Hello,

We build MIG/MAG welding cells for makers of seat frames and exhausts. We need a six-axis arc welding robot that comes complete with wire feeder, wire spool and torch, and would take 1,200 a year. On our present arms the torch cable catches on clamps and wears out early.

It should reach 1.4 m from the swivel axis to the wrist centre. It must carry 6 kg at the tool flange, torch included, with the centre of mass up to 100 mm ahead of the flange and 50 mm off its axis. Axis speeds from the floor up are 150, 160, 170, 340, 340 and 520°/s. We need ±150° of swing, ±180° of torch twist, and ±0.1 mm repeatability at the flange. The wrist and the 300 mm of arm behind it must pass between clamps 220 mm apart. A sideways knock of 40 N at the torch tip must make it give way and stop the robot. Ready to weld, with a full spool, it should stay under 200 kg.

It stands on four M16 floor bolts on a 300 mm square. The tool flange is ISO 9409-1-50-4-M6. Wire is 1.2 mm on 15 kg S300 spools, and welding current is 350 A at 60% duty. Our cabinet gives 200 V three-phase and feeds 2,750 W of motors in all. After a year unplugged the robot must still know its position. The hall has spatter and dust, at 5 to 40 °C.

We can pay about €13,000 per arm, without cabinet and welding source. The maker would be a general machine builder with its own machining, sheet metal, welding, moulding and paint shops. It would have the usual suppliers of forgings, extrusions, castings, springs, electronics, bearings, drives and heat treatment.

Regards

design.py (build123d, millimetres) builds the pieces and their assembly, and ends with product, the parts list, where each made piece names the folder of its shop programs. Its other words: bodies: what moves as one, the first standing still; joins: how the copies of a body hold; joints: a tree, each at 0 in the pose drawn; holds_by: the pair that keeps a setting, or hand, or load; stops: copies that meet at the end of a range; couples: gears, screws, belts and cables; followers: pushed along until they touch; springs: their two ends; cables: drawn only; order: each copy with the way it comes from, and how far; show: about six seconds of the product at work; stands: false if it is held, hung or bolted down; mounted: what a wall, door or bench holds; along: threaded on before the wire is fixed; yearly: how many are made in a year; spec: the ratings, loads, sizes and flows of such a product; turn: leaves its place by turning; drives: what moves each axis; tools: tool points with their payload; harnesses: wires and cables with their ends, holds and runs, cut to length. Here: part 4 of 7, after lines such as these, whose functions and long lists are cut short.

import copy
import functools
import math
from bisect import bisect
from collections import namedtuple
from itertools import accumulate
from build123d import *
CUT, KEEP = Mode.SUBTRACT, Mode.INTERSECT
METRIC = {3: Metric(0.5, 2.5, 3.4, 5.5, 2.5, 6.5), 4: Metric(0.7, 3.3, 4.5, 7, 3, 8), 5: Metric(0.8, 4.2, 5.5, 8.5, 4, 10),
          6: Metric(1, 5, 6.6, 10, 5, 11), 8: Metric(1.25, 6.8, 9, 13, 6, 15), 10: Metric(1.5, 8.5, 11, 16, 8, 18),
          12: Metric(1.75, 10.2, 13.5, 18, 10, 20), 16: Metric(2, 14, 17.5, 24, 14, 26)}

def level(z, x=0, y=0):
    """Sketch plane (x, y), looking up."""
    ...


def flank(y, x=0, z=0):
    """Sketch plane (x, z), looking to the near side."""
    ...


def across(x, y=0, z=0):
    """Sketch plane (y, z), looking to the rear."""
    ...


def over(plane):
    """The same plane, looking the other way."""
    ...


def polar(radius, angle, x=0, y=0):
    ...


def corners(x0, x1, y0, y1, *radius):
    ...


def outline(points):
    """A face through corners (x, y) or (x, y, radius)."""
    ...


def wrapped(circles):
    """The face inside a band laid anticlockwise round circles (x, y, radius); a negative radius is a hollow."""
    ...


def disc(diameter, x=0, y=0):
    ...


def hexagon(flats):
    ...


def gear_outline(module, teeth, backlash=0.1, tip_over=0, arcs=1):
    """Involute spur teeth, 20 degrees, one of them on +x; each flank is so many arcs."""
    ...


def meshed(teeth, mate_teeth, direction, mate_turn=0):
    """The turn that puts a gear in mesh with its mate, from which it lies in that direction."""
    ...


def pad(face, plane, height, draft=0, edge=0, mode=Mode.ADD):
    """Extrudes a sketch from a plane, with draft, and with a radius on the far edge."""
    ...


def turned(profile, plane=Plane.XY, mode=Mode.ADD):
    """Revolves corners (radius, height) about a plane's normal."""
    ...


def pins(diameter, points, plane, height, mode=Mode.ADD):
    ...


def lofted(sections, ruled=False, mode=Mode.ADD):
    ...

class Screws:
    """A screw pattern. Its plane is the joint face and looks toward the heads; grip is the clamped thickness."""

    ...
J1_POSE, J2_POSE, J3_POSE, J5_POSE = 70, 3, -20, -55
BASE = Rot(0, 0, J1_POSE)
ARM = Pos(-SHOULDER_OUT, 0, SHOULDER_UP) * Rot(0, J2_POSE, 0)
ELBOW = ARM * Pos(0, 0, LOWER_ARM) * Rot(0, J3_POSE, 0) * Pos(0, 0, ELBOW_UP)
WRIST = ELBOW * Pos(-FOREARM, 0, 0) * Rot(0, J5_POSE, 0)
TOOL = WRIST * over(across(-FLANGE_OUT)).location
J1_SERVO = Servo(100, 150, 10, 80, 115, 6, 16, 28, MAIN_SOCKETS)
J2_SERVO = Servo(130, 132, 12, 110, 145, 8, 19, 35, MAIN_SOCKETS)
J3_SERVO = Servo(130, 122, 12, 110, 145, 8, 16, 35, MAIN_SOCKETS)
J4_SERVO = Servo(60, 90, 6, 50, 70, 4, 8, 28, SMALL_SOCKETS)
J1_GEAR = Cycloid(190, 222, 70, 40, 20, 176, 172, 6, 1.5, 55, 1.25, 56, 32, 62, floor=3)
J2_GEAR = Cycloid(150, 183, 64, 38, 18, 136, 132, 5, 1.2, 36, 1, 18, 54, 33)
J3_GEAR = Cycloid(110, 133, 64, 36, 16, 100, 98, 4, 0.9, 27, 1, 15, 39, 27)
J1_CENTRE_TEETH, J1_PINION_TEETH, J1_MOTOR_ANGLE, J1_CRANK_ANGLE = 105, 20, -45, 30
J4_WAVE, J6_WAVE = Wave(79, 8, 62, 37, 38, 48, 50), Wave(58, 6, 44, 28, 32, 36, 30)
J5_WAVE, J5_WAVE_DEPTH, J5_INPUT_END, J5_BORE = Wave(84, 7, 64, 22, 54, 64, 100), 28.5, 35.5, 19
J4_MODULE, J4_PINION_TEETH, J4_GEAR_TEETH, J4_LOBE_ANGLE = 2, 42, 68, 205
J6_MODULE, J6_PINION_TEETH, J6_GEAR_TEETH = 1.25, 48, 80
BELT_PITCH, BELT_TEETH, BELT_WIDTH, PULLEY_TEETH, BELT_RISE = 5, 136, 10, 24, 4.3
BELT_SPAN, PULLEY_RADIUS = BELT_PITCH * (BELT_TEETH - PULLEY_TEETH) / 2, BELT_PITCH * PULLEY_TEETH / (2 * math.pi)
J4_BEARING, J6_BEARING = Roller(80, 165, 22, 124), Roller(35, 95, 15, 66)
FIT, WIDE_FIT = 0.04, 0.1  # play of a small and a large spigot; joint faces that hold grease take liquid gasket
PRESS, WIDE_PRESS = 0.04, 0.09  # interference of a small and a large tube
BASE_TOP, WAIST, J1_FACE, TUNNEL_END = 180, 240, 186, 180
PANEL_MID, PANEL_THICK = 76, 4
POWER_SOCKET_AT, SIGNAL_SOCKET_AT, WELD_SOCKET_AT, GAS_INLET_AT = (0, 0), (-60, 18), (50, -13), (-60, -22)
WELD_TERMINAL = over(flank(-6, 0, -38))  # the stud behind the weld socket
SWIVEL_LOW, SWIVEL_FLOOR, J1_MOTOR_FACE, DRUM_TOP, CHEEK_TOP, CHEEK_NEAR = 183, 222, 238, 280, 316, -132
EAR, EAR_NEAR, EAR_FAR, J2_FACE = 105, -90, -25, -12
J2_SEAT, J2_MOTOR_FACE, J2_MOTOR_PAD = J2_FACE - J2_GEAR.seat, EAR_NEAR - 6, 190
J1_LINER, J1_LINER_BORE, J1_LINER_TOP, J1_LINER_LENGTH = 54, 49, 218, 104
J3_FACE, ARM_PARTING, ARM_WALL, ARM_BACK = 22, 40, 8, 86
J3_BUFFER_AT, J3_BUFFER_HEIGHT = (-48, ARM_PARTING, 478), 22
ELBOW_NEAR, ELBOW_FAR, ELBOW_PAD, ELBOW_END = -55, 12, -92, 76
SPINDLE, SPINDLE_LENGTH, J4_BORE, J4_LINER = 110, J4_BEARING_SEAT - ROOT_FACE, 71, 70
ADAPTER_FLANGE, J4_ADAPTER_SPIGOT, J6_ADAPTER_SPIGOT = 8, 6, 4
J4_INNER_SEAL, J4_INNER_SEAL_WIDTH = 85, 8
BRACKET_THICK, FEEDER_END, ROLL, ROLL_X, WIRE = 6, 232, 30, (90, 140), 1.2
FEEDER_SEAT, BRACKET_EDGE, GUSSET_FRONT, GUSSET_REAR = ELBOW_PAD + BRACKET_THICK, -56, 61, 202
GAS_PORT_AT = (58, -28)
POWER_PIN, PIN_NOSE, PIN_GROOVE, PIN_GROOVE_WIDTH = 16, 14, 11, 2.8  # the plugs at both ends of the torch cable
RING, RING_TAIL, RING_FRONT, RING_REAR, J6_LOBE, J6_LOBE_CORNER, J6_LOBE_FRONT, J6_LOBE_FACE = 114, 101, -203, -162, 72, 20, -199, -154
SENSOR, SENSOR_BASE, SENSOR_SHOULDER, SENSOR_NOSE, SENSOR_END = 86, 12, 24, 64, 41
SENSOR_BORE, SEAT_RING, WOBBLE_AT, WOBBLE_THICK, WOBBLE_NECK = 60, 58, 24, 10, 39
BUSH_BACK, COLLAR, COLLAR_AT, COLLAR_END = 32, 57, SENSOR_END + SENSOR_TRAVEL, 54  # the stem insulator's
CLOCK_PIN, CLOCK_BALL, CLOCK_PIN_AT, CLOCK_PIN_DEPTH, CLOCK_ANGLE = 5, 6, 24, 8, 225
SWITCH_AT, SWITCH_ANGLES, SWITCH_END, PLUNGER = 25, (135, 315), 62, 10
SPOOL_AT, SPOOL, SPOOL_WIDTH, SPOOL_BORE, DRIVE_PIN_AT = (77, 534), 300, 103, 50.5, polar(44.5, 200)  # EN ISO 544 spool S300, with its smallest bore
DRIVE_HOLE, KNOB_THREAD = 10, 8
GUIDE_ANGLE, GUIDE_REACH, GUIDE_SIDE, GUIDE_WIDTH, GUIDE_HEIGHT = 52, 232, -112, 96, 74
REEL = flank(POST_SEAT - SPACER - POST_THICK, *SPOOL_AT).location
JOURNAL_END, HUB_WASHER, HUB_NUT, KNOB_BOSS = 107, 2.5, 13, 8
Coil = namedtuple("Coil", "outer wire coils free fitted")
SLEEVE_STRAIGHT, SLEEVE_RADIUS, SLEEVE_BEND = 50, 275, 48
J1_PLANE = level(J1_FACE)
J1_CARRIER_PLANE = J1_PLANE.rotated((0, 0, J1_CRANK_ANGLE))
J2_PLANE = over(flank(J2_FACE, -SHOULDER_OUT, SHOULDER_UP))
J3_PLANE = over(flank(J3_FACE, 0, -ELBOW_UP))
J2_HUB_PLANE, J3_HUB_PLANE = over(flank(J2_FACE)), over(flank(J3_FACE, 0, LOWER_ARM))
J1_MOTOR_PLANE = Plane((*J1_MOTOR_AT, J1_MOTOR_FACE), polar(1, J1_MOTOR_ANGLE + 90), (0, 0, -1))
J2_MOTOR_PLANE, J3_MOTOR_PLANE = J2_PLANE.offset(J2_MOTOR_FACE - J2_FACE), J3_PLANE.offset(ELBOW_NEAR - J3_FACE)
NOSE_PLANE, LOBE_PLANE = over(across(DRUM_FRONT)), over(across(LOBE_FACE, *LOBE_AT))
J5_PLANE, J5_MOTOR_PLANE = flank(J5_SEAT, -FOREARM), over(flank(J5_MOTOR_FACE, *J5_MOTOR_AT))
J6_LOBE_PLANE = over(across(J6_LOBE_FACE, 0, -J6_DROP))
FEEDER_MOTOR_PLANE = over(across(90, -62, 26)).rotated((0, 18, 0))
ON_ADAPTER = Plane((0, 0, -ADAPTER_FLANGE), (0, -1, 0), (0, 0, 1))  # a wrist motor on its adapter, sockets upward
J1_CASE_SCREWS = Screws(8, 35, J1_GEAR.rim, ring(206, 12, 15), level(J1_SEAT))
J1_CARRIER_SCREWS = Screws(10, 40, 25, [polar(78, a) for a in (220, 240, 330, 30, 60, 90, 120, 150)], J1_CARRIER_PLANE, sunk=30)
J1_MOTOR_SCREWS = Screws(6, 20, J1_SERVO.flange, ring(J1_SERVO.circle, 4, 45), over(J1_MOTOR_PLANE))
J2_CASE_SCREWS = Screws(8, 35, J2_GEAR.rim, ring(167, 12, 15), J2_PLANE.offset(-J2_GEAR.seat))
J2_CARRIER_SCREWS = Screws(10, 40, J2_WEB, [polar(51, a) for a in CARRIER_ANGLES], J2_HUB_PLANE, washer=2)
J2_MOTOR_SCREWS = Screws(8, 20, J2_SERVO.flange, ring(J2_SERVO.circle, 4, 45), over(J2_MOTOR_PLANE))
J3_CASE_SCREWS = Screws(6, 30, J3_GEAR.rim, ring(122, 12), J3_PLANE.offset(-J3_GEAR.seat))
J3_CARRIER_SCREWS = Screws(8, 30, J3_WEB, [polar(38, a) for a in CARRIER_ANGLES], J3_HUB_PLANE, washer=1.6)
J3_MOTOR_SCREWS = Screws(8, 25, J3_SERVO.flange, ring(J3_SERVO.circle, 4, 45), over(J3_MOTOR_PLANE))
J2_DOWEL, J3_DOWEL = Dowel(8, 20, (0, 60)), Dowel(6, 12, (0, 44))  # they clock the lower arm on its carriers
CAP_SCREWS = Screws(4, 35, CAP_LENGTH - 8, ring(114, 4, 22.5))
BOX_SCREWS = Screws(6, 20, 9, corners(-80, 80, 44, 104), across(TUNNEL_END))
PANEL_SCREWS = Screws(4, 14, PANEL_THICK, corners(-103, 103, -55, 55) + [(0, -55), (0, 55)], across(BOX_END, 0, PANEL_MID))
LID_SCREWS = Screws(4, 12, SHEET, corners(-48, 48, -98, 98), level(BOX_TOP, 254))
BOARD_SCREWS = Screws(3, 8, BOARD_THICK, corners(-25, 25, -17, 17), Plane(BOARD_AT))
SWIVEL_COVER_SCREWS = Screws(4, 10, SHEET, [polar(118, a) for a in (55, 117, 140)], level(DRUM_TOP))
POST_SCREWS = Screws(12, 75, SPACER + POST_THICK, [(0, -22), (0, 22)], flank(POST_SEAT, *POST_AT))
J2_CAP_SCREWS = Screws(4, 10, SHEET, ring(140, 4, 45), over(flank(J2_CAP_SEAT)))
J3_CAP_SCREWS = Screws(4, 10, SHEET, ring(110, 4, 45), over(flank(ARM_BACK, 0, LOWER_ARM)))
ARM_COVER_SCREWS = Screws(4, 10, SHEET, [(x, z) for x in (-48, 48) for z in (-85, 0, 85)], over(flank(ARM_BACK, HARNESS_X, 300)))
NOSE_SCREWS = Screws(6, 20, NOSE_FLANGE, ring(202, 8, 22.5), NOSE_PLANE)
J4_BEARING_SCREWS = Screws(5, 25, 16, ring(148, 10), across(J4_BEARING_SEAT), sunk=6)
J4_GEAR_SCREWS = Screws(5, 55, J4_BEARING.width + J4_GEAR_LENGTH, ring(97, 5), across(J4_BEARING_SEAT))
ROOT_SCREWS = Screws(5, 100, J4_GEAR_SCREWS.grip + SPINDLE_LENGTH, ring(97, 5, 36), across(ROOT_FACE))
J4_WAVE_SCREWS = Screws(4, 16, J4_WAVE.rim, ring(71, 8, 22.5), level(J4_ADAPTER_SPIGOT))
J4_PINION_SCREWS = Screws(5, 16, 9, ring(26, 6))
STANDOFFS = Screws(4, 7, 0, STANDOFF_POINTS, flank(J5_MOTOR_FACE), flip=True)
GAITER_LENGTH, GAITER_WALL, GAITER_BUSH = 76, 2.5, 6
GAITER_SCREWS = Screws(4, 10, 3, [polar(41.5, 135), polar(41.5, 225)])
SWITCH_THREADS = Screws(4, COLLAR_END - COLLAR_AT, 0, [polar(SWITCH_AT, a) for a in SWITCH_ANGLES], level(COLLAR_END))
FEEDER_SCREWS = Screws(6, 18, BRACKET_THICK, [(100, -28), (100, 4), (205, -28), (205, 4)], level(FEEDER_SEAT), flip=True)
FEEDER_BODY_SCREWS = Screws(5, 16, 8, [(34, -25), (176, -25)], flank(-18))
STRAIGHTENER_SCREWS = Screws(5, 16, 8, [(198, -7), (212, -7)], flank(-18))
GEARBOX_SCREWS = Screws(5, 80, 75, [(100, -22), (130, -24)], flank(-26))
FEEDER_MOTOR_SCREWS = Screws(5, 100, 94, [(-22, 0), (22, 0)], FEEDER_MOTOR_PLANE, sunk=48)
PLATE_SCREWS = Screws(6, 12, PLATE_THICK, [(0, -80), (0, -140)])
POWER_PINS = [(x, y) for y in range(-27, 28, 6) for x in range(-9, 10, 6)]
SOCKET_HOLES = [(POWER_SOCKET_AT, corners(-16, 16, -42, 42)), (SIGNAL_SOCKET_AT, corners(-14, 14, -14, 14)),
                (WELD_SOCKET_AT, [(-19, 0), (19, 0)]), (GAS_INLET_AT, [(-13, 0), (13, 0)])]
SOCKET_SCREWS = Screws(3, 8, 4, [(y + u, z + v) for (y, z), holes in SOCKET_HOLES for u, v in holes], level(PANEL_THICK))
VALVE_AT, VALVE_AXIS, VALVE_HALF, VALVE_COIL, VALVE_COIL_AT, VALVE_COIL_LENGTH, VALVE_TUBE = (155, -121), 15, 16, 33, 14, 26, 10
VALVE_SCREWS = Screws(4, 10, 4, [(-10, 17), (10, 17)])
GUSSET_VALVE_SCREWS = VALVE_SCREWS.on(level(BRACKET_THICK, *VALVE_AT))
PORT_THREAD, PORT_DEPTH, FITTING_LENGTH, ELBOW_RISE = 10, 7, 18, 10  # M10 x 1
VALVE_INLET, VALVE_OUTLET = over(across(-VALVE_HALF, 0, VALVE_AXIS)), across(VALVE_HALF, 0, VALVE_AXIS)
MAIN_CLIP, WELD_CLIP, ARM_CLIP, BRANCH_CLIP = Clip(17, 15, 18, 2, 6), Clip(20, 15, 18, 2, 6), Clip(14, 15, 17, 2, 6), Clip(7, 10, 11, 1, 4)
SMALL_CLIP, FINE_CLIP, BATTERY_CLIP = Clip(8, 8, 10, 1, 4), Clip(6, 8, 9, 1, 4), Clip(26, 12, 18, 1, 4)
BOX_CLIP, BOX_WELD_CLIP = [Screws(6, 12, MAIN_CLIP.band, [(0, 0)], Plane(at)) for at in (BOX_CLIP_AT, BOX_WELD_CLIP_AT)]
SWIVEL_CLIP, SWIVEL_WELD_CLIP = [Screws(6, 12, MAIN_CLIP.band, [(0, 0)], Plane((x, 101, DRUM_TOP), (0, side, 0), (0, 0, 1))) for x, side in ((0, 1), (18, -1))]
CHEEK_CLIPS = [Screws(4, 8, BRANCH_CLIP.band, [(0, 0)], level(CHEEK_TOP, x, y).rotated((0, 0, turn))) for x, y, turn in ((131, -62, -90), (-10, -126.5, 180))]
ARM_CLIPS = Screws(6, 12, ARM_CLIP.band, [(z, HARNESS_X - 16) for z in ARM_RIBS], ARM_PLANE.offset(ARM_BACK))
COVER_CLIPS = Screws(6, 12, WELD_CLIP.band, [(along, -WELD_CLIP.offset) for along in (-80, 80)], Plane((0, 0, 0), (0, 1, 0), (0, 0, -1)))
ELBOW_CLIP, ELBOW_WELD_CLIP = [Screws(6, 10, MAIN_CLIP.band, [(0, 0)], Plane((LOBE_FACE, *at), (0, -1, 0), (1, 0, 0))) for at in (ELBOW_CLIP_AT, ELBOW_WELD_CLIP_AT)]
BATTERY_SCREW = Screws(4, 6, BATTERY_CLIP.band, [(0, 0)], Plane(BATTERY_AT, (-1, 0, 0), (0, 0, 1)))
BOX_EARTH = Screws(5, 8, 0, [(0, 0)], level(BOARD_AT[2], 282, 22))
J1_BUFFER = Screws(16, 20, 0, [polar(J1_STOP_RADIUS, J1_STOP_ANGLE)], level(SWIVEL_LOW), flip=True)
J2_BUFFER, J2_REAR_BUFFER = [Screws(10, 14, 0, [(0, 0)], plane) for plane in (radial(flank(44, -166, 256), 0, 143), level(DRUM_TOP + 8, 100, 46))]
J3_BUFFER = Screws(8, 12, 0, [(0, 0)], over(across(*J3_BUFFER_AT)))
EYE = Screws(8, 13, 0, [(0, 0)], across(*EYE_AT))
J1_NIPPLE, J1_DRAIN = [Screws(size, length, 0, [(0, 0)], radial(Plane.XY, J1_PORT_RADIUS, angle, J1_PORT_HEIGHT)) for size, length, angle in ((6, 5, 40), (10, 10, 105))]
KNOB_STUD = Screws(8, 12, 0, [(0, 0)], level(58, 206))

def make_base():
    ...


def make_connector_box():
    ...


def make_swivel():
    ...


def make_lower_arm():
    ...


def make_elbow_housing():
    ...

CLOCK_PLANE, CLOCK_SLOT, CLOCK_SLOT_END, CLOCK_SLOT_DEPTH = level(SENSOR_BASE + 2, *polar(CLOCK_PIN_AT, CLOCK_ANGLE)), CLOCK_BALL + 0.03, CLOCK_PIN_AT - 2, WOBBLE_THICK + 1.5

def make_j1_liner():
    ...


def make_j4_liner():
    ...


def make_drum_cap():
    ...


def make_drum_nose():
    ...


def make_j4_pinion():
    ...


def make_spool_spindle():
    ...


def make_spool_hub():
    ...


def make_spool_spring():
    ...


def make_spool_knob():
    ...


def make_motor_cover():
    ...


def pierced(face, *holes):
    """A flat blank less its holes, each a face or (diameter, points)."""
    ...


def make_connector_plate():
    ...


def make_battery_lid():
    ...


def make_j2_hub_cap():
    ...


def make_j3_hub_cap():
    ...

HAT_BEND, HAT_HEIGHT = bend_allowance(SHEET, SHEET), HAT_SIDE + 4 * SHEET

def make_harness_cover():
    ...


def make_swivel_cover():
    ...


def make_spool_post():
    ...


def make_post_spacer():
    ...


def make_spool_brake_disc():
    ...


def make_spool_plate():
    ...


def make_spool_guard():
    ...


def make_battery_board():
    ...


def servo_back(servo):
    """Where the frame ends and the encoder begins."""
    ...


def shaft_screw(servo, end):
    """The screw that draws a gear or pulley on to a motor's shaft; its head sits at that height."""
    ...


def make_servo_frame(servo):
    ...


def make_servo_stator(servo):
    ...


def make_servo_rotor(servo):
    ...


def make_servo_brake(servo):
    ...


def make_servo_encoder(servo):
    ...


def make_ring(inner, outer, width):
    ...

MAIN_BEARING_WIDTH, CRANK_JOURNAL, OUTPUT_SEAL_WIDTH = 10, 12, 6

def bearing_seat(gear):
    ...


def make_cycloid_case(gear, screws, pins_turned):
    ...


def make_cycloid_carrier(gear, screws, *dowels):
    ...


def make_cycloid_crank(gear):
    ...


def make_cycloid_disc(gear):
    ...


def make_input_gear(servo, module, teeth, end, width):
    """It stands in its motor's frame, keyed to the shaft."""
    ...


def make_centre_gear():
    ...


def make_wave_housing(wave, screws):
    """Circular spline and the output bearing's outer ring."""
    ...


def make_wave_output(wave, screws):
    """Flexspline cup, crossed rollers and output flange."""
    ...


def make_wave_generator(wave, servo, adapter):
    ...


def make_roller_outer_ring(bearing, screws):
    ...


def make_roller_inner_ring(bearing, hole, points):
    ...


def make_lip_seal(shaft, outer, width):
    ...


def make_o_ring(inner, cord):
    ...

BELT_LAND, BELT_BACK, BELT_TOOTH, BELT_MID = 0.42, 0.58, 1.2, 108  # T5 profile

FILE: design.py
def on_belt(along, out):
    """The point that lies so far along the belt's pitch line, and so far outside it."""
    half, r = BELT_PITCH * BELT_TEETH / 2, PULLEY_RADIUS + out
    way = along % half
    x, y = (way, r) if way < BELT_SPAN else polar(r, 90 - math.degrees((way - BELT_SPAN) / PULLEY_RADIUS), BELT_SPAN)
    return (x, y) if along < half else (BELT_SPAN - x, -y)


def make_timing_belt():
    teeth = [on_belt((k + 0.5) * BELT_PITCH + along, -BELT_LAND - deep) for k in range(BELT_TEETH) for along, deep in ((-1.3, -0.04), (-0.85, BELT_TOOTH), (0.85, BELT_TOOTH), (1.3, -0.04))]
    with BuildPart() as belt:
        back = wrapped([(0, 0, PULLEY_RADIUS + BELT_BACK), (BELT_SPAN, 0, PULLEY_RADIUS + BELT_BACK)])
        pad(pierced(back, outline(teeth)), level(-BELT_WIDTH / 2), BELT_WIDTH)
    return belt.part


# ---------------------------------------------------------------- bought: screws and small parts

def make_screw(screws):
    """ISO 4762 socket cap screw."""
    with BuildPart() as screw:
        r, head, tip = screws.size / 2, screws.metric.head / 2, min(0.12 * screws.size, 0.6)
        turned([(0, -screws.length), (r - tip, -screws.length), (r, tip - screws.length), (r, 0), (head, 0), (head, 1.8 * r), (0.9 * head, 2 * r), (0, 2 * r)])
        pad(hexagon(screws.metric.key), level(2 * r), -1.1 * r, mode=CUT)
    return screw.part


def make_rod(size, length, key=0, socket=0):
    """A set screw, threaded rod or dowel, from z = 0 down."""
    with BuildPart() as rod:
        turned([(0, -length), (size / 2 - 0.5, -length), (size / 2, 0.5 - length), (size / 2, 0), (0, 0)])
        if key:
            pad(hexagon(key), Plane.XY, -(socket or size), mode=CUT)
    return rod.part


def make_dowel(size, length):
    with BuildPart() as dowel:
        r = size / 2
        turned([(0, 0), (r - 0.3, 0), (r, 0.6), (r, length - 0.6), (r - 0.3, length), (0, length)])
    return dowel.part


def make_diamond_pin(dowel):
    """Its upper half bears on two lands only, so that it clocks the arm without fighting the pilot."""
    with BuildPart() as pin:
        r, shank, half = (dowel.size - 0.01) / 2, (dowel.size + PRESS / 2) / 2, dowel.length / 2
        turned([(0, 0), (r - 0.3, 0), (shank, 0.6), (shank, half), (r, half), (r, dowel.length - 0.6), (r - 0.3, dowel.length), (0, dowel.length)])
        pad(pierced(disc(2 * dowel.size), outline([(1.45 * r, 0), (0, 0.8 * r), (-1.45 * r, 0), (0, -0.8 * r)])), level(half), half, mode=CUT)
    return pin.part


def make_liner_grommet():
    """It keeps the twisting harness off the mouth of the J1 liner; its ribs grip the bore"""
    with BuildPart() as grommet:
        r, rim = (J1_LINER_BORE + 0.3) / 2, J1_LINER / 2 - 0.5
        turned([(r - 2.5, -3, 2), (rim, -3, 1), (rim, 0), (r, 0), (r, 9), (r - 1, 10), (r - 2.5, 10, 1)])
    return grommet.part


def make_gaiter_bush():
    """The screw clamps through it, and its flange squeezes the rubber by an eighth."""
    with BuildPart() as bush:
        r, top = GAITER_BUSH / 2, GAITER_SCREWS.grip
        turned([(2.15, 0), (r, 0), (r, GAITER_WALL - 0.3), (5, GAITER_WALL - 0.3), (5, top), (2.15, top)])
    return bush.part


def make_nut(size, flats, height):
    with BuildPart() as nut:
        pad(hexagon(flats), Plane.XY, height)
        turned([(size / 2, 0), (flats / 2, 0), (0.58 * flats, 0.1 * height), (0.58 * flats, 0.9 * height), (flats / 2, height), (size / 2, height)], mode=KEEP)
    return nut.part


def make_stud_part(stud, head, flats=0, flats_height=0):
    """A buffer, plug, earth stud or grease nipple: a turned head on a threaded stud."""
    with BuildPart() as piece:
        turned([(0, -stud.length), (stud.size / 2, -stud.length), (stud.size / 2, 0), *head])
        if flats:
            pad(hexagon(flats), Plane.XY, flats_height)
    return piece.part


def make_buffer(stud, diameter, height):
    return make_stud_part(stud, [(diameter / 2, 0), (diameter / 2, height, 3), (0, height)])


EARTH_COLLAR = 3


def make_earth_stud():
    return make_stud_part(BOX_EARTH, [(2.4, EARTH_COLLAR + 1), (4.5, EARTH_COLLAR + 1), (4.5, 8), (0, 8)], 10, EARTH_COLLAR)


STANDOFF_HEIGHT = 22
STANDOFF_CLIP = Screws(4, 8, SMALL_CLIP.band, [(0, 0)], level(STANDOFF_HEIGHT))


def make_standoff():
    with BuildPart() as standoff:
        pad(hexagon(7), Plane.XY, STANDOFF_HEIGHT)
        pins(STANDOFFS.size, [(0, 0)], Plane.XY, -STANDOFFS.length)
        STANDOFF_CLIP.tap()
    return standoff.part


def make_lifting_eye():
    with BuildPart() as eye:
        turned([(0, -EYE.length), (4, -EYE.length), (4, 0), (10, 0), (8, 6), (0, 6)])
        with Locations(flank(0, 0, 19)):
            Torus(14, 4)
    return eye.part


def clip_centre(clip):
    return 0, clip.offset, clip.bundle / 2 + clip.band


def make_p_clip(clip):
    with BuildPart() as piece:
        middle = [clip_centre(clip)[1:]]
        pins(clip.bundle + 2 * clip.band - 0.2, middle, across(-clip.width / 2), clip.width)
        pad(outline(corners(-clip.width / 2, clip.width / 2, -clip.screw - 1, clip.offset)), Plane.XY, clip.band)
        pins(clip.bundle - 0.2, middle, across(-clip.width / 2), clip.width, CUT)
        pins(METRIC[clip.screw].clear, [(0, 0)], Plane.XY, clip.band, CUT)
    return piece.part


def make_battery():
    with BuildPart() as battery:
        pad(disc(BATTERY_CLIP.bundle - 0.2, *clip_centre(BATTERY_CLIP)[1:]), across(-25), 50, edge=1)
    return battery.part


def make_shock_switch():
    with BuildPart() as switch:
        mouth = COLLAR_AT + 0.5
        pins(SWITCH_THREADS.size, [(0, 0)], level(mouth), SWITCH_END - mouth)
        pins(2.05, [(0, 0)], level(mouth), PLUNGER, CUT)
    return switch.part


def make_switch_plunger():
    with BuildPart() as plunger:
        pad(disc(2), level(SENSOR_END + PLUNGER), -PLUNGER, edge=0.8)
    return plunger.part

def make_clocking_pin():
    """Its ball lets the wobble plate tilt any way."""
    with BuildPart() as pin:
        r, ball = (CLOCK_PIN + PRESS) / 2, WOBBLE_AT + 2 - CLOCK_PLANE.origin.Z
        turned([(0, -CLOCK_PIN_DEPTH), (r - 0.3, -CLOCK_PIN_DEPTH), (r, 0.6 - CLOCK_PIN_DEPTH), (r, ball - 8), (r - 0.7, ball), (0, ball)])
        with Locations((0, 0, ball)):
            Sphere(CLOCK_BALL / 2)
    return pin.part


def make_power_socket():
    with BuildPart() as socket:
        pad(outline(corners(-21, 21, -47, 47, 4)), Plane.XY, SOCKET_SCREWS.grip)
        pad(outline(corners(-17.5, 17.5, -36.5, 36.5, 3)), level(-10), 38)
        pad(outline(corners(-15, 15, -34, 34, 2)), level(10), 18, mode=CUT)
        pins(1.6, POWER_PINS, level(10), 10)
        pins(SOCKET_SCREWS.metric.clear, SOCKET_HOLES[0][1], Plane.XY, SOCKET_SCREWS.grip, CUT)
    return socket.part


def make_round_socket(holes, barrel, mouth, depth):
    """A flanged panel socket or bulkhead fitting."""
    with BuildPart() as socket:
        x, y = max(p[0] for p in holes) + 4, max(max(p[1] for p in holes) + 4, barrel / 2 + 2)
        pad(outline(corners(-x, x, -y, y, 4)), Plane.XY, SOCKET_SCREWS.grip)
        pad(disc(barrel), level(-10), 32, edge=1)
        pins(mouth, [(0, 0)], level(22), -depth, CUT)
        pins(SOCKET_SCREWS.metric.clear, holes, Plane.XY, SOCKET_SCREWS.grip, CUT)
    return socket.part


LUGS, TERMINAL_LENGTH = 6, 20


def weld_terminal(plane):
    """An M10 stud and its nut, over two cable lugs."""
    pins(9.8, [(0, 0)], plane, TERMINAL_LENGTH)
    pad(hexagon(16), plane.offset(LUGS), 8)


def make_weld_socket():
    with BuildPart() as socket:
        add(make_round_socket(SOCKET_HOLES[2][1], 30, 13, 24))
        pad(outline(corners(-9, 9, -30, 10)), WELD_TERMINAL, -5)
        weld_terminal(WELD_TERMINAL)
    return socket.part


# ---------------------------------------------------------------- bought: wire feeder, valve, spool and conduit ends
ROLL_SPOTS = [(x, side * ROLL / 2) for side in (-1, 1) for x in ROLL_X]
FEEDER_OUTLET, FEED_PINION_AT, FEED_PINION_TEETH = 10, (sum(ROLL_X) / 2, -ROLL / 2), 20  # module 1
# The knob's spring pushes a lever down with 200 N, and a rocker shares it between the two pressure rolls: 210 N on the wire at each
LEVER_PIVOT, ROCKER_PIVOT, PIVOT, LEVER_HALF, PRESSURE_X, PRESSURE_STUD = (175, 38), (sum(ROLL_X) / 2, 38), 6, 6, 50, 6
LEVER_TOP, PRESSURE_SPRING = LEVER_PIVOT[1] + LEVER_HALF, Coil(14, 2.2, 5, 31, 24)
PRESSURE_KNOB_AT = LEVER_TOP + PRESSURE_SPRING.fitted
LEVER_RANGE, ROCKER_RANGE = (-0.38, 2.1), (-0.9, 0.9)  # from rims that touch, with no wire, to open for threading
ROLL_GAP, ROLL_GROOVE, ROLL_AXLE = 0.4, 0.6, 10  # the V grooves bite the wire before the rims meet
FEEDER_FRONT, FEEDER_UNDERSIDE, FEEDER_WALL, FEEDER_FAR = 24, -40, -8, 15
# Only the brass block and what touches the wire are live; housing, cover, pinion and boot insulate them
POWER_PIN_AT, PIN_NOSE_AT, POWER_PIN_END, TERMINAL_COLLAR = 26, 43, 55, 8
FEEDER_TERMINAL, STOP_SOCKETS = over(level(FEEDER_UNDERSIDE - TERMINAL_COLLAR, 46)), [(-9, 40), (6, 28)]
PIN_SCREW, PIN_SEAL_AT = Screws(6, 10, 0, [(34, 0)], level(POWER_PIN / 2 + 9)), 50
PRESSURE_THREAD, PRESSURE_ROD = Screws(PRESSURE_STUD, 7, 0, [(PRESSURE_X, 0)], level(29)), 60
FEEDER_COVER, COVER_PEG, COVER_PEGS = 2, 5, [(46, -30), (176, -8)]  # the cover is flat, as the lower arm swings past it


def make_feeder_base():
    with BuildPart() as base:
        pad(outline(corners(66, FEEDER_END, -40, 14, 2)), level(FEEDER_SEAT), 14)
        pad(outline([(16, 4, 3), (16, -40, 3), (70, -78), (190, -78), (190, 4, 3)]), flank(-18), 8)
        pad(outline(corners(-40, 14, -78, -14, 2)), across(FEEDER_END), -8)
        pad(outline(corners(186, FEEDER_END, -22, 6, 2)), flank(-18), 8)
        pins(12, [FEED_PINION_AT, GAS_PORT_AT], flank(-18), 8, CUT)
        pad(outline(corners(112, 193, -38, 12, 4)), level(FEEDER_SEAT), 2, mode=CUT)
        for screws in (FEEDER_SCREWS, GEARBOX_SCREWS):
            screws.tap()
        for screws in (FEEDER_BODY_SCREWS, STRAIGHTENER_SCREWS):
            screws.clear()
    return base.part


def power_block_blank():
    """It is moulded into the housing; a post brings the welding current up from below."""
    with BuildPart() as blank:
        pad(outline(corners(POWER_PIN_AT, 66, -12, 18)), flank(11), 22)
        pins(14, [(0, 0)], FEEDER_TERMINAL, FEEDER_UNDERSIDE)
    return blank.part


def make_feeder_body():
    with BuildPart() as frame:
        pad(outline(corners(FEEDER_FRONT, 190, FEEDER_UNDERSIDE, 54, 8)), flank(-18), -18 - FEEDER_FAR, edge=2)
        pins(29, [(0, 0)], across(FEEDER_OUTLET), POWER_PIN_AT - FEEDER_OUTLET - 1)  # outlet for the torch cable
        pins(11, [GAS_PORT_AT], flank(-18), 10)  # gas port
        pad(outline([(70, -34, 5), (160, -34, 5), (160, 29), (185, 29, 3), (185, 49, 3), (39, 49, 1), (39, 29, 3), (70, 29)]), flank(FEEDER_WALL), -30, mode=CUT)  # room for rolls and lever
        add(power_block_blank(), mode=CUT)
        pins(24, [(0, 0)], across(FEEDER_OUTLET), POWER_PIN_AT - FEEDER_OUTLET, CUT)
        pins(3, [(0, 0)], across(FEEDER_OUTLET), 200, CUT)
        pins(4, [GAS_PORT_AT], flank(3), 32, CUT)
        pins(3, [(GAS_PORT_AT[0], 0)], Plane.XY, GAS_PORT_AT[1], CUT)
        pins(ROLL_AXLE + 0.1, [*ROLL_SPOTS[:2], FEED_PINION_AT], flank(FEEDER_WALL), 10, CUT)
        pins(PRESSURE_SPRING.outer + 2, [(PRESSURE_X, 0)], level(LEVER_TOP), 12, CUT)
        pins(PIN_SCREW.metric.clear, PIN_SCREW.points, PIN_SCREW.plane, 40, CUT)
        pins(8, STOP_SOCKETS, across(FEEDER_FRONT), 6, CUT)  # two M8 sockets, wired through, for the shock sensor's leads
        pins(PIVOT, [LEVER_PIVOT], flank(FEEDER_WALL), FEEDER_WALL - FEEDER_FAR)
        pins(COVER_PEG, COVER_PEGS, flank(FEEDER_FAR), 9, CUT)
        for screws in (FEEDER_BODY_SCREWS, PRESSURE_THREAD):
            screws.tap()
    return frame.part


def make_power_block():
    with BuildPart() as block:
        add(power_block_blank())
        pins(20, [(0, 0)], FEEDER_TERMINAL, -TERMINAL_COLLAR)
        weld_terminal(FEEDER_TERMINAL)
        turned([(0, POWER_PIN_AT), (POWER_PIN / 2, POWER_PIN_AT), (POWER_PIN / 2, PIN_NOSE_AT), (PIN_NOSE / 2, PIN_NOSE_AT + 3), (PIN_NOSE / 2, POWER_PIN_END + 6), (0, POWER_PIN_END + 6)], across(0), CUT)
        pins(1.6, [(0, 0)], across(POWER_PIN_AT), 50, CUT)
        pins(3, [(GAS_PORT_AT[0], 0)], Plane.XY, GAS_PORT_AT[1], CUT)
        pins(PIN_SCREW.size, PIN_SCREW.points, Plane.XY, 20, CUT)
    return block.part


def make_power_pin():
    """The torch cable's plug: a crimp barrel, and a pin with a groove for its screw; the O-ring sits on a thinner nose, and so passes the screw's hole unharmed."""
    with BuildPart() as pin:
        r, nose, x = (POWER_PIN - FIT) / 2, (PIN_NOSE - FIT) / 2, PIN_SCREW.points[0][0]
        turned([(3, FEEDER_OUTLET), (11, FEEDER_OUTLET), (11, POWER_PIN_AT), (r, POWER_PIN_AT), (r, x - 4), (POWER_PIN / 2 - 1, x - 3), (POWER_PIN / 2 - 1, x + 3), (r, x + 4),
                (r, PIN_NOSE_AT), (nose, PIN_NOSE_AT), (nose, POWER_PIN_END - 1), (nose - 1, POWER_PIN_END), (3, POWER_PIN_END)], across(0))
        turned(corners(PIN_GROOVE / 2, nose, PIN_SEAL_AT - PIN_GROOVE_WIDTH / 2, PIN_SEAL_AT + PIN_GROOVE_WIDTH / 2), across(0), CUT)
    return pin.part


def make_terminal_boot():
    with BuildPart() as boot:
        rim = FEEDER_TERMINAL.offset(-TERMINAL_COLLAR)
        pad(outline(corners(-20, 16, -16, 16, 4)), rim, TERMINAL_COLLAR + TERMINAL_LENGTH + 3, edge=3)
        pad(outline(corners(-24, 14, -14, 14, 2)), rim, TERMINAL_COLLAR + TERMINAL_LENGTH - 4, mode=CUT)
        pad(wrapped([(0, 0, 4.7), (-24, 0, 4.7)]), FEEDER_TERMINAL, TERMINAL_LENGTH, mode=CUT)  # it grips the stud's end
    return boot.part


def make_feeder_cover():
    with BuildPart() as cover:
        pad(outline(corners(27, 187, -38, 52, 6)), flank(FEEDER_FAR), -FEEDER_COVER)
        pad(pierced(disc(22, 135, 60), (14, [(135, 60)])), flank(FEEDER_FAR), -FEEDER_COVER)  # finger ring
        pins(COVER_PEG + PRESS, COVER_PEGS, flank(FEEDER_FAR), 8)
    return cover.part


def make_pressure_lever():
    with BuildPart() as lever:
        (x, z), back = LEVER_PIVOT, flank(FEEDER_WALL + 0.2)
        pad(outline(corners(PRESSURE_X - 9, x + 7, z - LEVER_HALF, LEVER_TOP, 1)), back, -15)
        pins(2 * LEVER_HALF - 1, [LEVER_PIVOT], back, FEEDER_WALL - FEEDER_FAR + 0.4)
        pins(PIVOT + 0.1, [LEVER_PIVOT, ROCKER_PIVOT], back, -30, CUT)
        pins(PRESSURE_STUD + 2, [(PRESSURE_X, 0)], level(LEVER_TOP), -2 * LEVER_HALF, CUT)
    return lever.part


def make_roll_rocker():
    with BuildPart() as rocker:
        face = flank(7.3)
        pad(wrapped([(*ROLL_SPOTS[2], 9), (*ROLL_SPOTS[3], 9), (*ROCKER_PIVOT, 7)]), face, -7.5)
        pins(ROLL_AXLE, ROLL_SPOTS[2:], face, 15)
        pins(PIVOT, [ROCKER_PIVOT], face, 15)
    return rocker.part


def make_pressure_knob():
    with BuildPart() as knob:
        turned([(7.5, -12), (11, -12), (11, 26, 2), (0, 26), (0, 20), (PRESSURE_STUD / 2, 20), (PRESSURE_STUD / 2, 0), (7.5, 0)])
    return knob.part


def make_feed_roll(driven):
    """A driven roll has its axle; a pressure roll runs on a pin of the rocker."""
    with BuildPart() as roll:
        r = (ROLL - ROLL_GAP) / 2
        turned([(0, -7), (r, -7), (r, -ROLL_GROOVE), (r - ROLL_GROOVE, 0), (r, ROLL_GROOVE), (r, 2.3), (9, 2.3), (9, 2.8), (0, 2.8)])
        pad(gear_outline(1, ROLL, backlash=0.2), level(2.8), 5)
        if driven:
            pins(ROLL_AXLE, [(0, 0)], Plane.XY, 17.8)
        else:
            pins(ROLL_AXLE + 0.1, [(0, 0)], level(-7), 15, CUT)
    return roll.part


def make_feed_pinion():
    with BuildPart() as pinion:
        pins(10, [(0, 0)], level(2.8), 50)
        pad(gear_outline(1, FEED_PINION_TEETH), level(2.8).rotated((0, 0, 180 / FEED_PINION_TEETH)), 5)
    return pinion.part


def make_feeder_gearbox():
    with BuildPart() as gearbox:
        pad(outline([(100, 57, 4), (74, -23, 10), (104, -56, 14), (150, -38, 22), (154, 42, 14)]), flank(-26), 72, edge=3)
        pad(outline([(110, 40, 8), (88, -22, 10), (108, -43, 10), (139, -31, 12), (142, 30, 8)]), flank(-98), 3)
        pins(80, [(0, 0)], FEEDER_MOTOR_PLANE, 10, CUT)
        pins(10.1, [FEED_PINION_AT], flank(-26), 27, CUT)
        FEEDER_MOTOR_SCREWS.tap()
        GEARBOX_SCREWS.clear()
    return gearbox.part


def make_feeder_motor():
    with BuildPart() as motor:
        turned([(0, 0), (33, 0), (33, 10), (30, 10), (30, 70), (37, 72, 2), (37, 142, 6), (0, 142)])
        FEEDER_MOTOR_SCREWS.on(Plane.XY).clear()
    return motor.part


def make_wire_straightener():
    with BuildPart() as block:
        pad(outline(corners(190, FEEDER_END, -18, 15, 2)), level(-14), 72)
        pins(3, [(0, 0)], across(FEEDER_END), -50, CUT)
        pins(12, [(0, 0)], across(FEEDER_END), -14, CUT)
        STRAIGHTENER_SCREWS.tap()
        KNOB_STUD.tap()
    return block.part


COIL_PLANE = flank(-VALVE_COIL_AT, 0, VALVE_AXIS)


def make_gas_valve():
    with BuildPart() as valve:
        pad(outline(corners(-VALVE_HALF, VALVE_HALF, -7, 22, 5)), Plane.XY, VALVE_SCREWS.grip)  # foot
        pad(hexagon(23), VALVE_OUTLET, -2 * VALVE_HALF)
        turned([(0, -12), (11, -12), (14, -7), (14, 0), (VALVE_TUBE / 2, 0), (VALVE_TUBE / 2, VALVE_COIL_LENGTH), (0, VALVE_COIL_LENGTH)], COIL_PLANE)  # bonnet and armature tube
        pad(hexagon(14), COIL_PLANE.offset(VALVE_COIL_LENGTH), 3)
        for port in (VALVE_INLET, VALVE_OUTLET):
            pins(PORT_THREAD, [(0, 0)], port, -PORT_DEPTH - 2, CUT)
        VALVE_SCREWS.clear()
    return valve.part


def make_valve_coil():
    with BuildPart() as can:
        turned([(VALVE_TUBE / 2, 0), (VALVE_COIL / 2, 0, 1.5), (VALVE_COIL / 2, VALVE_COIL_LENGTH, 3), (VALVE_TUBE / 2, VALVE_COIL_LENGTH)], COIL_PLANE)
    return can.part


FITTING_MOUTH, ELBOW_MOUTH = level(FITTING_LENGTH), across(FITTING_LENGTH, 0, ELBOW_RISE)


def make_hose_fitting(mouth):
    """A push-in fitting, straight or angled as its mouth lies."""
    with BuildPart() as fitting:
        pins(PORT_THREAD, [(0, 0)], Plane.XY, -PORT_DEPTH)
        pad(hexagon(13), Plane.XY, 4)
        pad(disc(12), Plane.XY, ELBOW_RISE + 6, edge=2)
        turned([(0, -FITTING_LENGTH), (5.5, -FITTING_LENGTH), (5.5, -2), (4.2, -2), (4.2, -1), (5.5, -1), (5.5, 0), (0, 0)], mouth)  # barrel and release ring
        pins(4, [(0, 0)], level(-PORT_DEPTH), PORT_DEPTH + ELBOW_RISE, CUT)
        pins(6, [(0, 0)], mouth, -FITTING_LENGTH, CUT)
    return fitting.part


SPOOL_BARREL, SPOOL_RIB, SPOOL_WALL = 156, 3, 3


def make_spool():
    with BuildPart() as spool:
        r, barrel, inner, w = SPOOL / 2, SPOOL_BARREL / 2, SPOOL_RIB + SPOOL_WALL, SPOOL_WIDTH
        turned([(barrel - 4, 0), (barrel, 0), (barrel, SPOOL_RIB), (r - 3, SPOOL_RIB), (r - 3, 0), (r, 0), (r, inner), (barrel, inner), (barrel, w - inner), (r, w - inner), (r, w),
                (r - 3, w), (r - 3, w - SPOOL_RIB), (barrel, w - SPOOL_RIB), (barrel, w), (barrel - 4, w)])
        turned(corners(SPOOL_BORE / 2, SPOOL_BORE / 2 + 4, 0, w))
        for height in (1, w - SPOOL_RIB):
            with BuildSketch(level(height)):
                with PolarLocations((r + barrel) / 2 - 2, 24):
                    Rectangle(r - barrel, 2)
            extrude(amount=SPOOL_RIB - 1)
        with BuildSketch():  # spokes
            with PolarLocations(52, 6, 20):
                Rectangle(47, 4)
        extrude(amount=w)
        pins(20, [DRIVE_PIN_AT], Plane.XY, w)
        pins(DRIVE_HOLE, [DRIVE_PIN_AT], Plane.XY, w, CUT)
    return spool.part


def sleeve_plane(angle):
    """The conduit sleeve's section after it has curved by that angle toward +x."""
    x, z = polar(SLEEVE_RADIUS, angle)
    return level(SLEEVE_STRAIGHT + z, SLEEVE_RADIUS - x).rotated((0, angle, 0))


def make_conduit_coupling():
    with BuildPart() as coupling:
        turned([(1.5, -12), (6, -12), (6, 0), (16, 0, 2), (16, SLEEVE_STRAIGHT), (8, SLEEVE_STRAIGHT), (8, SLEEVE_STRAIGHT + 20, 1), (1.5, SLEEVE_STRAIGHT + 20)])
    return coupling.part


def make_conduit_sleeve():
    with BuildPart() as sleeve:
        lofted([sleeve_plane(SLEEVE_BEND * k / 4) * disc(d) for k, d in enumerate((31, 29, 26, 22, 17))])
        pins(15, [(0, 0)], level(SLEEVE_STRAIGHT), 21, CUT)  # stretched over the coupling's spigot
    return sleeve.part


# ---------------------------------------------------------------- places in the product
PANEL = BASE * PANEL_SCREWS.plane.location
J1_CASE, J1_CARRIER = BASE * J1_PLANE.location, J1_CARRIER_PLANE.location
J2_CASE, J2_CARRIER = J2_PLANE.location, ARM * J2_HUB_PLANE.location
J3_CASE, J3_CARRIER = ELBOW * J3_PLANE.location, ARM * J3_HUB_PLANE.location
J4_ADAPTER, J6_ADAPTER = ELBOW * LOBE_PLANE.location, WRIST * J6_LOBE_PLANE.location
J4_UNIT, J5_UNIT, J6_UNIT = J4_ADAPTER * Pos(0, 0, J4_ADAPTER_SPIGOT), ELBOW * J5_PLANE.location, J6_ADAPTER * Pos(0, 0, J6_ADAPTER_SPIGOT)
J1_MOTOR, J2_MOTOR, J3_MOTOR = J1_MOTOR_PLANE.location, J2_MOTOR_PLANE.location, ELBOW * J3_MOTOR_PLANE.location
J4_MOTOR, J5_MOTOR, J6_SHAFT = J4_ADAPTER * ON_ADAPTER.location, ELBOW * J5_MOTOR_PLANE.location, J6_ADAPTER * ON_ADAPTER.location
J6_MOTOR = J6_SHAFT * Rot(0, 0, 180)  # its sockets hang downward, away from the torch cable
J1_SHAFT = J1_MOTOR * Rot(0, 0, J1_MOTOR_ANGLE + 90 - meshed(J1_PINION_TEETH, J1_CENTRE_TEETH, J1_MOTOR_ANGLE, J1_CRANK_ANGLE))
J2_SHAFT, J3_SHAFT, J5_SHAFT = J2_MOTOR * Rot(0, 0, J2_POSE), J3_MOTOR * Rot(0, 0, -J3_POSE), J5_MOTOR * Rot(0, 0, -BELT_RISE)
J4_OUTPUT = J4_UNIT * Rot(0, 0, -meshed(J4_PINION_TEETH, J4_GEAR_TEETH, J4_LOBE_ANGLE))
J6_OUTPUT = J6_UNIT * Rot(0, 0, meshed(J6_PINION_TEETH, J6_GEAR_TEETH, 90))
J4_PINION, J6_PINION = J4_OUTPUT * Pos(0, 0, J4_WAVE.length), J6_OUTPUT * Pos(0, 0, J6_WAVE.length)
J5_INPUT = J5_UNIT * Rot(0, 0, BELT_RISE)
J5_PULLEY = J5_INPUT * over(level(-J5_INPUT_END)).location
J1_GEAR_END = J1_MOTOR_FACE - J1_FACE - 5
J2_GEAR_END, J3_GEAR_END = J2_FACE - J2_MOTOR_FACE - 4.5, J3_FACE - ELBOW_NEAR - 4.5
J2_COVER, J3_COVER = J2_MOTOR * over(level(servo_back(J2_SERVO))).location, J3_MOTOR * over(level(servo_back(J3_SERVO))).location
GAITER = WRIST * across(RING_REAR).location
GUSSET = ELBOW * flank(BRACKET_EDGE).location
VALVE = GUSSET * GUSSET_VALVE_SCREWS.plane.location
HARNESS_COVER = ARM * over(ARM_COVER_SCREWS.plane.offset(HAT_HEIGHT)).location
WELD_SOCKET = PANEL * Pos(*WELD_SOCKET_AT, PANEL_THICK)
SWITCHES = TOOL * [Rot(0, 0, angle) * Pos(SWITCH_AT, 0) for angle in SWITCH_ANGLES]
STANDOFF_PLACES = ELBOW * STANDOFFS.spots()
SPOOL_PLATE = REEL * Rot(0, 0, GUIDE_ANGLE)
GUIDE_SLEEVE = SPOOL_PLATE * Plane((GUIDE_REACH, GUIDE_SIDE, GUIDE_HEIGHT), (0, -1, 0), (1, 0, 0)).location
FEEDER_SLEEVE = ELBOW * Plane((FEEDER_END, 0, 0), (0, 0, -1), (1, 0, 0)).location * Rot(0, 0, -20)

if __name__ == "__main__":
    base = make_base()
    j1_reducer_case = make_cycloid_case(J1_GEAR, J1_CASE_SCREWS, J1_CRANK_ANGLE - J1_POSE)
    j1_output_seal = make_lip_seal(J1_GEAR.output - 0.8, J1_GEAR.output + 6.2, OUTPUT_SEAL_WIDTH)
    j1_carrier = make_cycloid_carrier(J1_GEAR, J1_CARRIER_SCREWS)
    j1_main_bearing = make_ring(bearing_seat(J1_GEAR), J1_GEAR.output + 0.1, MAIN_BEARING_WIDTH)
    j1_crank = make_cycloid_crank(J1_GEAR)
    j1_cycloid_disc = make_cycloid_disc(J1_GEAR)
    j1_input_gear = make_input_gear(J1_SERVO, J1_GEAR.module, J1_PINION_TEETH, J1_GEAR_END, 12)
    j1_shaft_screw = make_screw(shaft_screw(J1_SERVO, J1_GEAR_END))
    j1_case_o_ring = make_o_ring(J1_GEAR.body - 3.5, 2)
    j1_motor_o_ring = make_o_ring(J1_SERVO.pilot + 5, 2)
    j1_centre_gear = make_centre_gear()
    j1_case_screw = make_screw(J1_CASE_SCREWS)
    harness_clip = make_p_clip(MAIN_CLIP)
    weld_clip = make_p_clip(WELD_CLIP)
    box_clip_screw = make_screw(BOX_CLIP)
    connector_box = make_connector_box()
    box_screw = make_screw(BOX_SCREWS)
    battery_board = make_battery_board()
    board_screw = make_screw(BOARD_SCREWS)
    battery = make_battery()
    battery_clip = make_p_clip(BATTERY_CLIP)
    battery_screw = make_screw(BATTERY_SCREW)
    earth_stud = make_earth_stud()
    battery_lid = make_battery_lid()
    lid_screw = make_screw(LID_SCREWS)
    connector_plate = make_connector_plate()
    panel_screw = make_screw(PANEL_SCREWS)
    power_socket = make_power_socket()
    signal_socket = make_round_socket(SOCKET_HOLES[1][1], 26, 22, 12)
    weld_socket = make_weld_socket()
    gas_inlet = make_round_socket(SOCKET_HOLES[3][1], 14, 6, 32)
    socket_screw = make_screw(SOCKET_SCREWS)
    swivel = make_swivel()
    j1_carrier_screw = make_screw(J1_CARRIER_SCREWS)
    j1_liner = make_j1_liner()
    liner_grommet = make_liner_grommet()
    j1_liner_seal = make_lip_seal(J1_LINER - 0.8, J1_GEAR.hole, 6)
    j1_motor_frame = make_servo_frame(J1_SERVO)
    j1_stator = make_servo_stator(J1_SERVO)
    j1_brake = make_servo_brake(J1_SERVO)
    j1_encoder = make_servo_encoder(J1_SERVO)
    j1_motor_bearing = make_ring(J1_SERVO.shaft + FIT, 2 * J1_SERVO.shaft, J1_SERVO.flange)
    j1_rotor = make_servo_rotor(J1_SERVO)
    j1_motor_screw = make_screw(J1_MOTOR_SCREWS)
    j2_reducer_case = make_cycloid_case(J2_GEAR, J2_CASE_SCREWS, J2_POSE)
    j2_output_seal = make_lip_seal(J2_GEAR.output - 0.8, J2_GEAR.output + 6.2, OUTPUT_SEAL_WIDTH)
    j2_carrier = make_cycloid_carrier(J2_GEAR, J2_CARRIER_SCREWS, J2_DOWEL)
    j2_main_bearing = make_ring(bearing_seat(J2_GEAR), J2_GEAR.output + 0.1, MAIN_BEARING_WIDTH)
    j2_crank = make_cycloid_crank(J2_GEAR)
    j2_cycloid_disc = make_cycloid_disc(J2_GEAR)
    j2_input_gear = make_input_gear(J2_SERVO, J2_GEAR.module, J2_GEAR.sun, J2_GEAR_END, 9)
    j2_shaft_screw = make_screw(shaft_screw(J2_SERVO, J2_GEAR_END))
    j2_case_o_ring = make_o_ring(J2_GEAR.body - 3.5, 2)
    j2_motor_o_ring = make_o_ring(J2_SERVO.pilot + 5, 2)
    j2_case_screw = make_screw(J2_CASE_SCREWS)
    j2_motor_frame = make_servo_frame(J2_SERVO)
    j2_stator = make_servo_stator(J2_SERVO)
    j2_brake = make_servo_brake(J2_SERVO)
    j2_encoder = make_servo_encoder(J2_SERVO)
    j2_motor_bearing = make_ring(J2_SERVO.shaft + FIT, 2 * J2_SERVO.shaft, J2_SERVO.flange)
    j2_rotor = make_servo_rotor(J2_SERVO)
    j2_motor_screw = make_screw(J2_MOTOR_SCREWS)
    motor_cover = make_motor_cover()
    j2_cover_screw = make_screw(CAP_SCREWS)
    swivel_cover = make_swivel_cover()
    swivel_cover_screw = make_screw(SWIVEL_COVER_SCREWS)
    swivel_clip_screw = make_screw(SWIVEL_CLIP)
    branch_clip = make_p_clip(BRANCH_CLIP)
    branch_clip_screw = make_screw(CHEEK_CLIPS[0])
    grease_nipple = make_stud_part(J1_NIPPLE, [(3, 3), (2, 5), (3.3, 8, 1.5), (1.5, 10), (0, 10)], 7, 3)
    j1_buffer = make_buffer(J1_BUFFER, 26, 22)
    j2_buffer = make_buffer(J2_BUFFER, 40, 20)
    lifting_eye = make_lifting_eye()
    post_spacer = make_post_spacer()
    spool_post = make_spool_post()
    post_screw = make_screw(POST_SCREWS)
    spool_plate = make_spool_plate()
    plate_screw = make_screw(PLATE_SCREWS)
    spool_guard = make_spool_guard()
    spool_spindle = make_spool_spindle()
    spindle_nut = make_nut(16, 24, 14.8)
    spool_hub = make_spool_hub()
    hub_washer = make_ring(8.4, 30, HUB_WASHER)
    hub_nut = make_nut(KNOB_THREAD, HUB_NUT, 6.8)
    drive_pin = make_rod(KNOB_THREAD, 140)
    spool = make_spool()
    wire_coil = make_ring(SPOOL_BARREL, 250, SPOOL_WIDTH - 2 * (SPOOL_RIB + SPOOL_WALL))
    spool_brake_disc = make_spool_brake_disc()
    spool_spring = make_spool_spring()
    spool_knob = make_spool_knob()
    conduit_coupling = make_conduit_coupling()
    conduit_sleeve = make_conduit_sleeve()
    sleeve_nut = make_nut(12, 18, 6)
    lower_arm = make_lower_arm()
    j2_carrier_screw = make_screw(J2_CARRIER_SCREWS)
    j3_carrier_screw = make_screw(J3_CARRIER_SCREWS)
    j2_carrier_washer = make_ring(10.5, 20, J2_CARRIER_SCREWS.washer)
    j3_carrier_washer = make_ring(8.4, 16, J3_CARRIER_SCREWS.washer)
    j2_dowel = make_diamond_pin(J2_DOWEL)
    j3_dowel = make_diamond_pin(J3_DOWEL)
    j2_hub_cap = make_j2_hub_cap()
    j2_cap_screw = make_screw(J2_CAP_SCREWS)

    j3_hub_cap = make_j3_hub_cap()
    j3_cap_screw = make_screw(J3_CAP_SCREWS)
    arm_clip = make_p_clip(ARM_CLIP)
    arm_clip_screw = make_screw(ARM_CLIPS)
    harness_cover = make_harness_cover()
    harness_cover_screw = make_screw(ARM_COVER_SCREWS)
    cover_nut = make_nut(COVER_CLIPS.size, 11, 5)
    cover_clip_screw = make_screw(COVER_CLIPS)
    pad_screw = make_rod(10, 10, 5)
    drain_plug = make_rod(10, 10, 5, socket=4)
    small_plug = make_rod(5, 5, 2.5, socket=2)
    j3_buffer = make_buffer(J3_BUFFER, 26, J3_BUFFER_HEIGHT)
    elbow_housing = make_elbow_housing()
    j3_reducer_case = make_cycloid_case(J3_GEAR, J3_CASE_SCREWS, -J3_POSE)
    j3_output_seal = make_lip_seal(J3_GEAR.output - 0.8, J3_GEAR.output + 6.2, OUTPUT_SEAL_WIDTH)
    j3_carrier = make_cycloid_carrier(J3_GEAR, J3_CARRIER_SCREWS, J3_DOWEL)
    j3_main_bearing = make_ring(bearing_seat(J3_GEAR), J3_GEAR.output + 0.1, MAIN_BEARING_WIDTH)
    j3_crank = make_cycloid_crank(J3_GEAR)
    j3_cycloid_disc = make_cycloid_disc(J3_GEAR)
    j3_input_gear = make_input_gear(J3_SERVO, J3_GEAR.module, J3_GEAR.sun, J3_GEAR_END, 9)
    j3_shaft_screw = make_screw(shaft_screw(J3_SERVO, J3_GEAR_END))
    j3_case_o_ring = make_o_ring(J3_GEAR.body - 3.5, 2)
    j3_motor_o_ring = make_o_ring(J3_SERVO.pilot + 5, 2)
    j3_case_screw = make_screw(J3_CASE_SCREWS)
    j3_motor_frame = make_servo_frame(J3_SERVO)
    j3_stator = make_servo_stator(J3_SERVO)
    j3_brake = make_servo_brake(J3_SERVO)
    j3_encoder = make_servo_encoder(J3_SERVO)
    j3_motor_bearing = make_ring(J3_SERVO.shaft + FIT, 2 * J3_SERVO.shaft, J3_SERVO.flange)
    j3_rotor = make_servo_rotor(J3_SERVO)
    j3_motor_screw = make_screw(J3_MOTOR_SCREWS)
    j3_cover_screw = make_screw(CAP_SCREWS)
    elbow_clip_screw = make_screw(ELBOW_CLIP)
    drum_nose = make_drum_nose()
    nose_screw = make_screw(NOSE_SCREWS)
    j4_lip_seal = make_lip_seal(SPINDLE - 2, 130, 12)
    j4_inner_seal = make_lip_seal(J4_LINER - 1, J4_INNER_SEAL, J4_INNER_SEAL_WIDTH)
    j4_bearing_outer_ring = make_roller_outer_ring(J4_BEARING, J4_BEARING_SCREWS)
    j4_bearing_inner_ring = make_roller_inner_ring(J4_BEARING, 5.5, J4_GEAR_SCREWS.points + ROOT_SCREWS.points)
    j4_bearing_screw = make_screw(J4_BEARING_SCREWS)
    drum_cap = make_drum_cap()
    j4_liner = make_j4_liner()
    j4_circular_spline = make_wave_housing(J4_WAVE, J4_WAVE_SCREWS)
    j4_flexspline = make_wave_output(J4_WAVE, J4_PINION_SCREWS)
    j4_wave_generator = make_wave_generator(J4_WAVE, J4_SERVO, J4_ADAPTER_SPIGOT)
    j4_reducer_screw = make_screw(J4_WAVE_SCREWS)
    j4_pinion = make_j4_pinion()
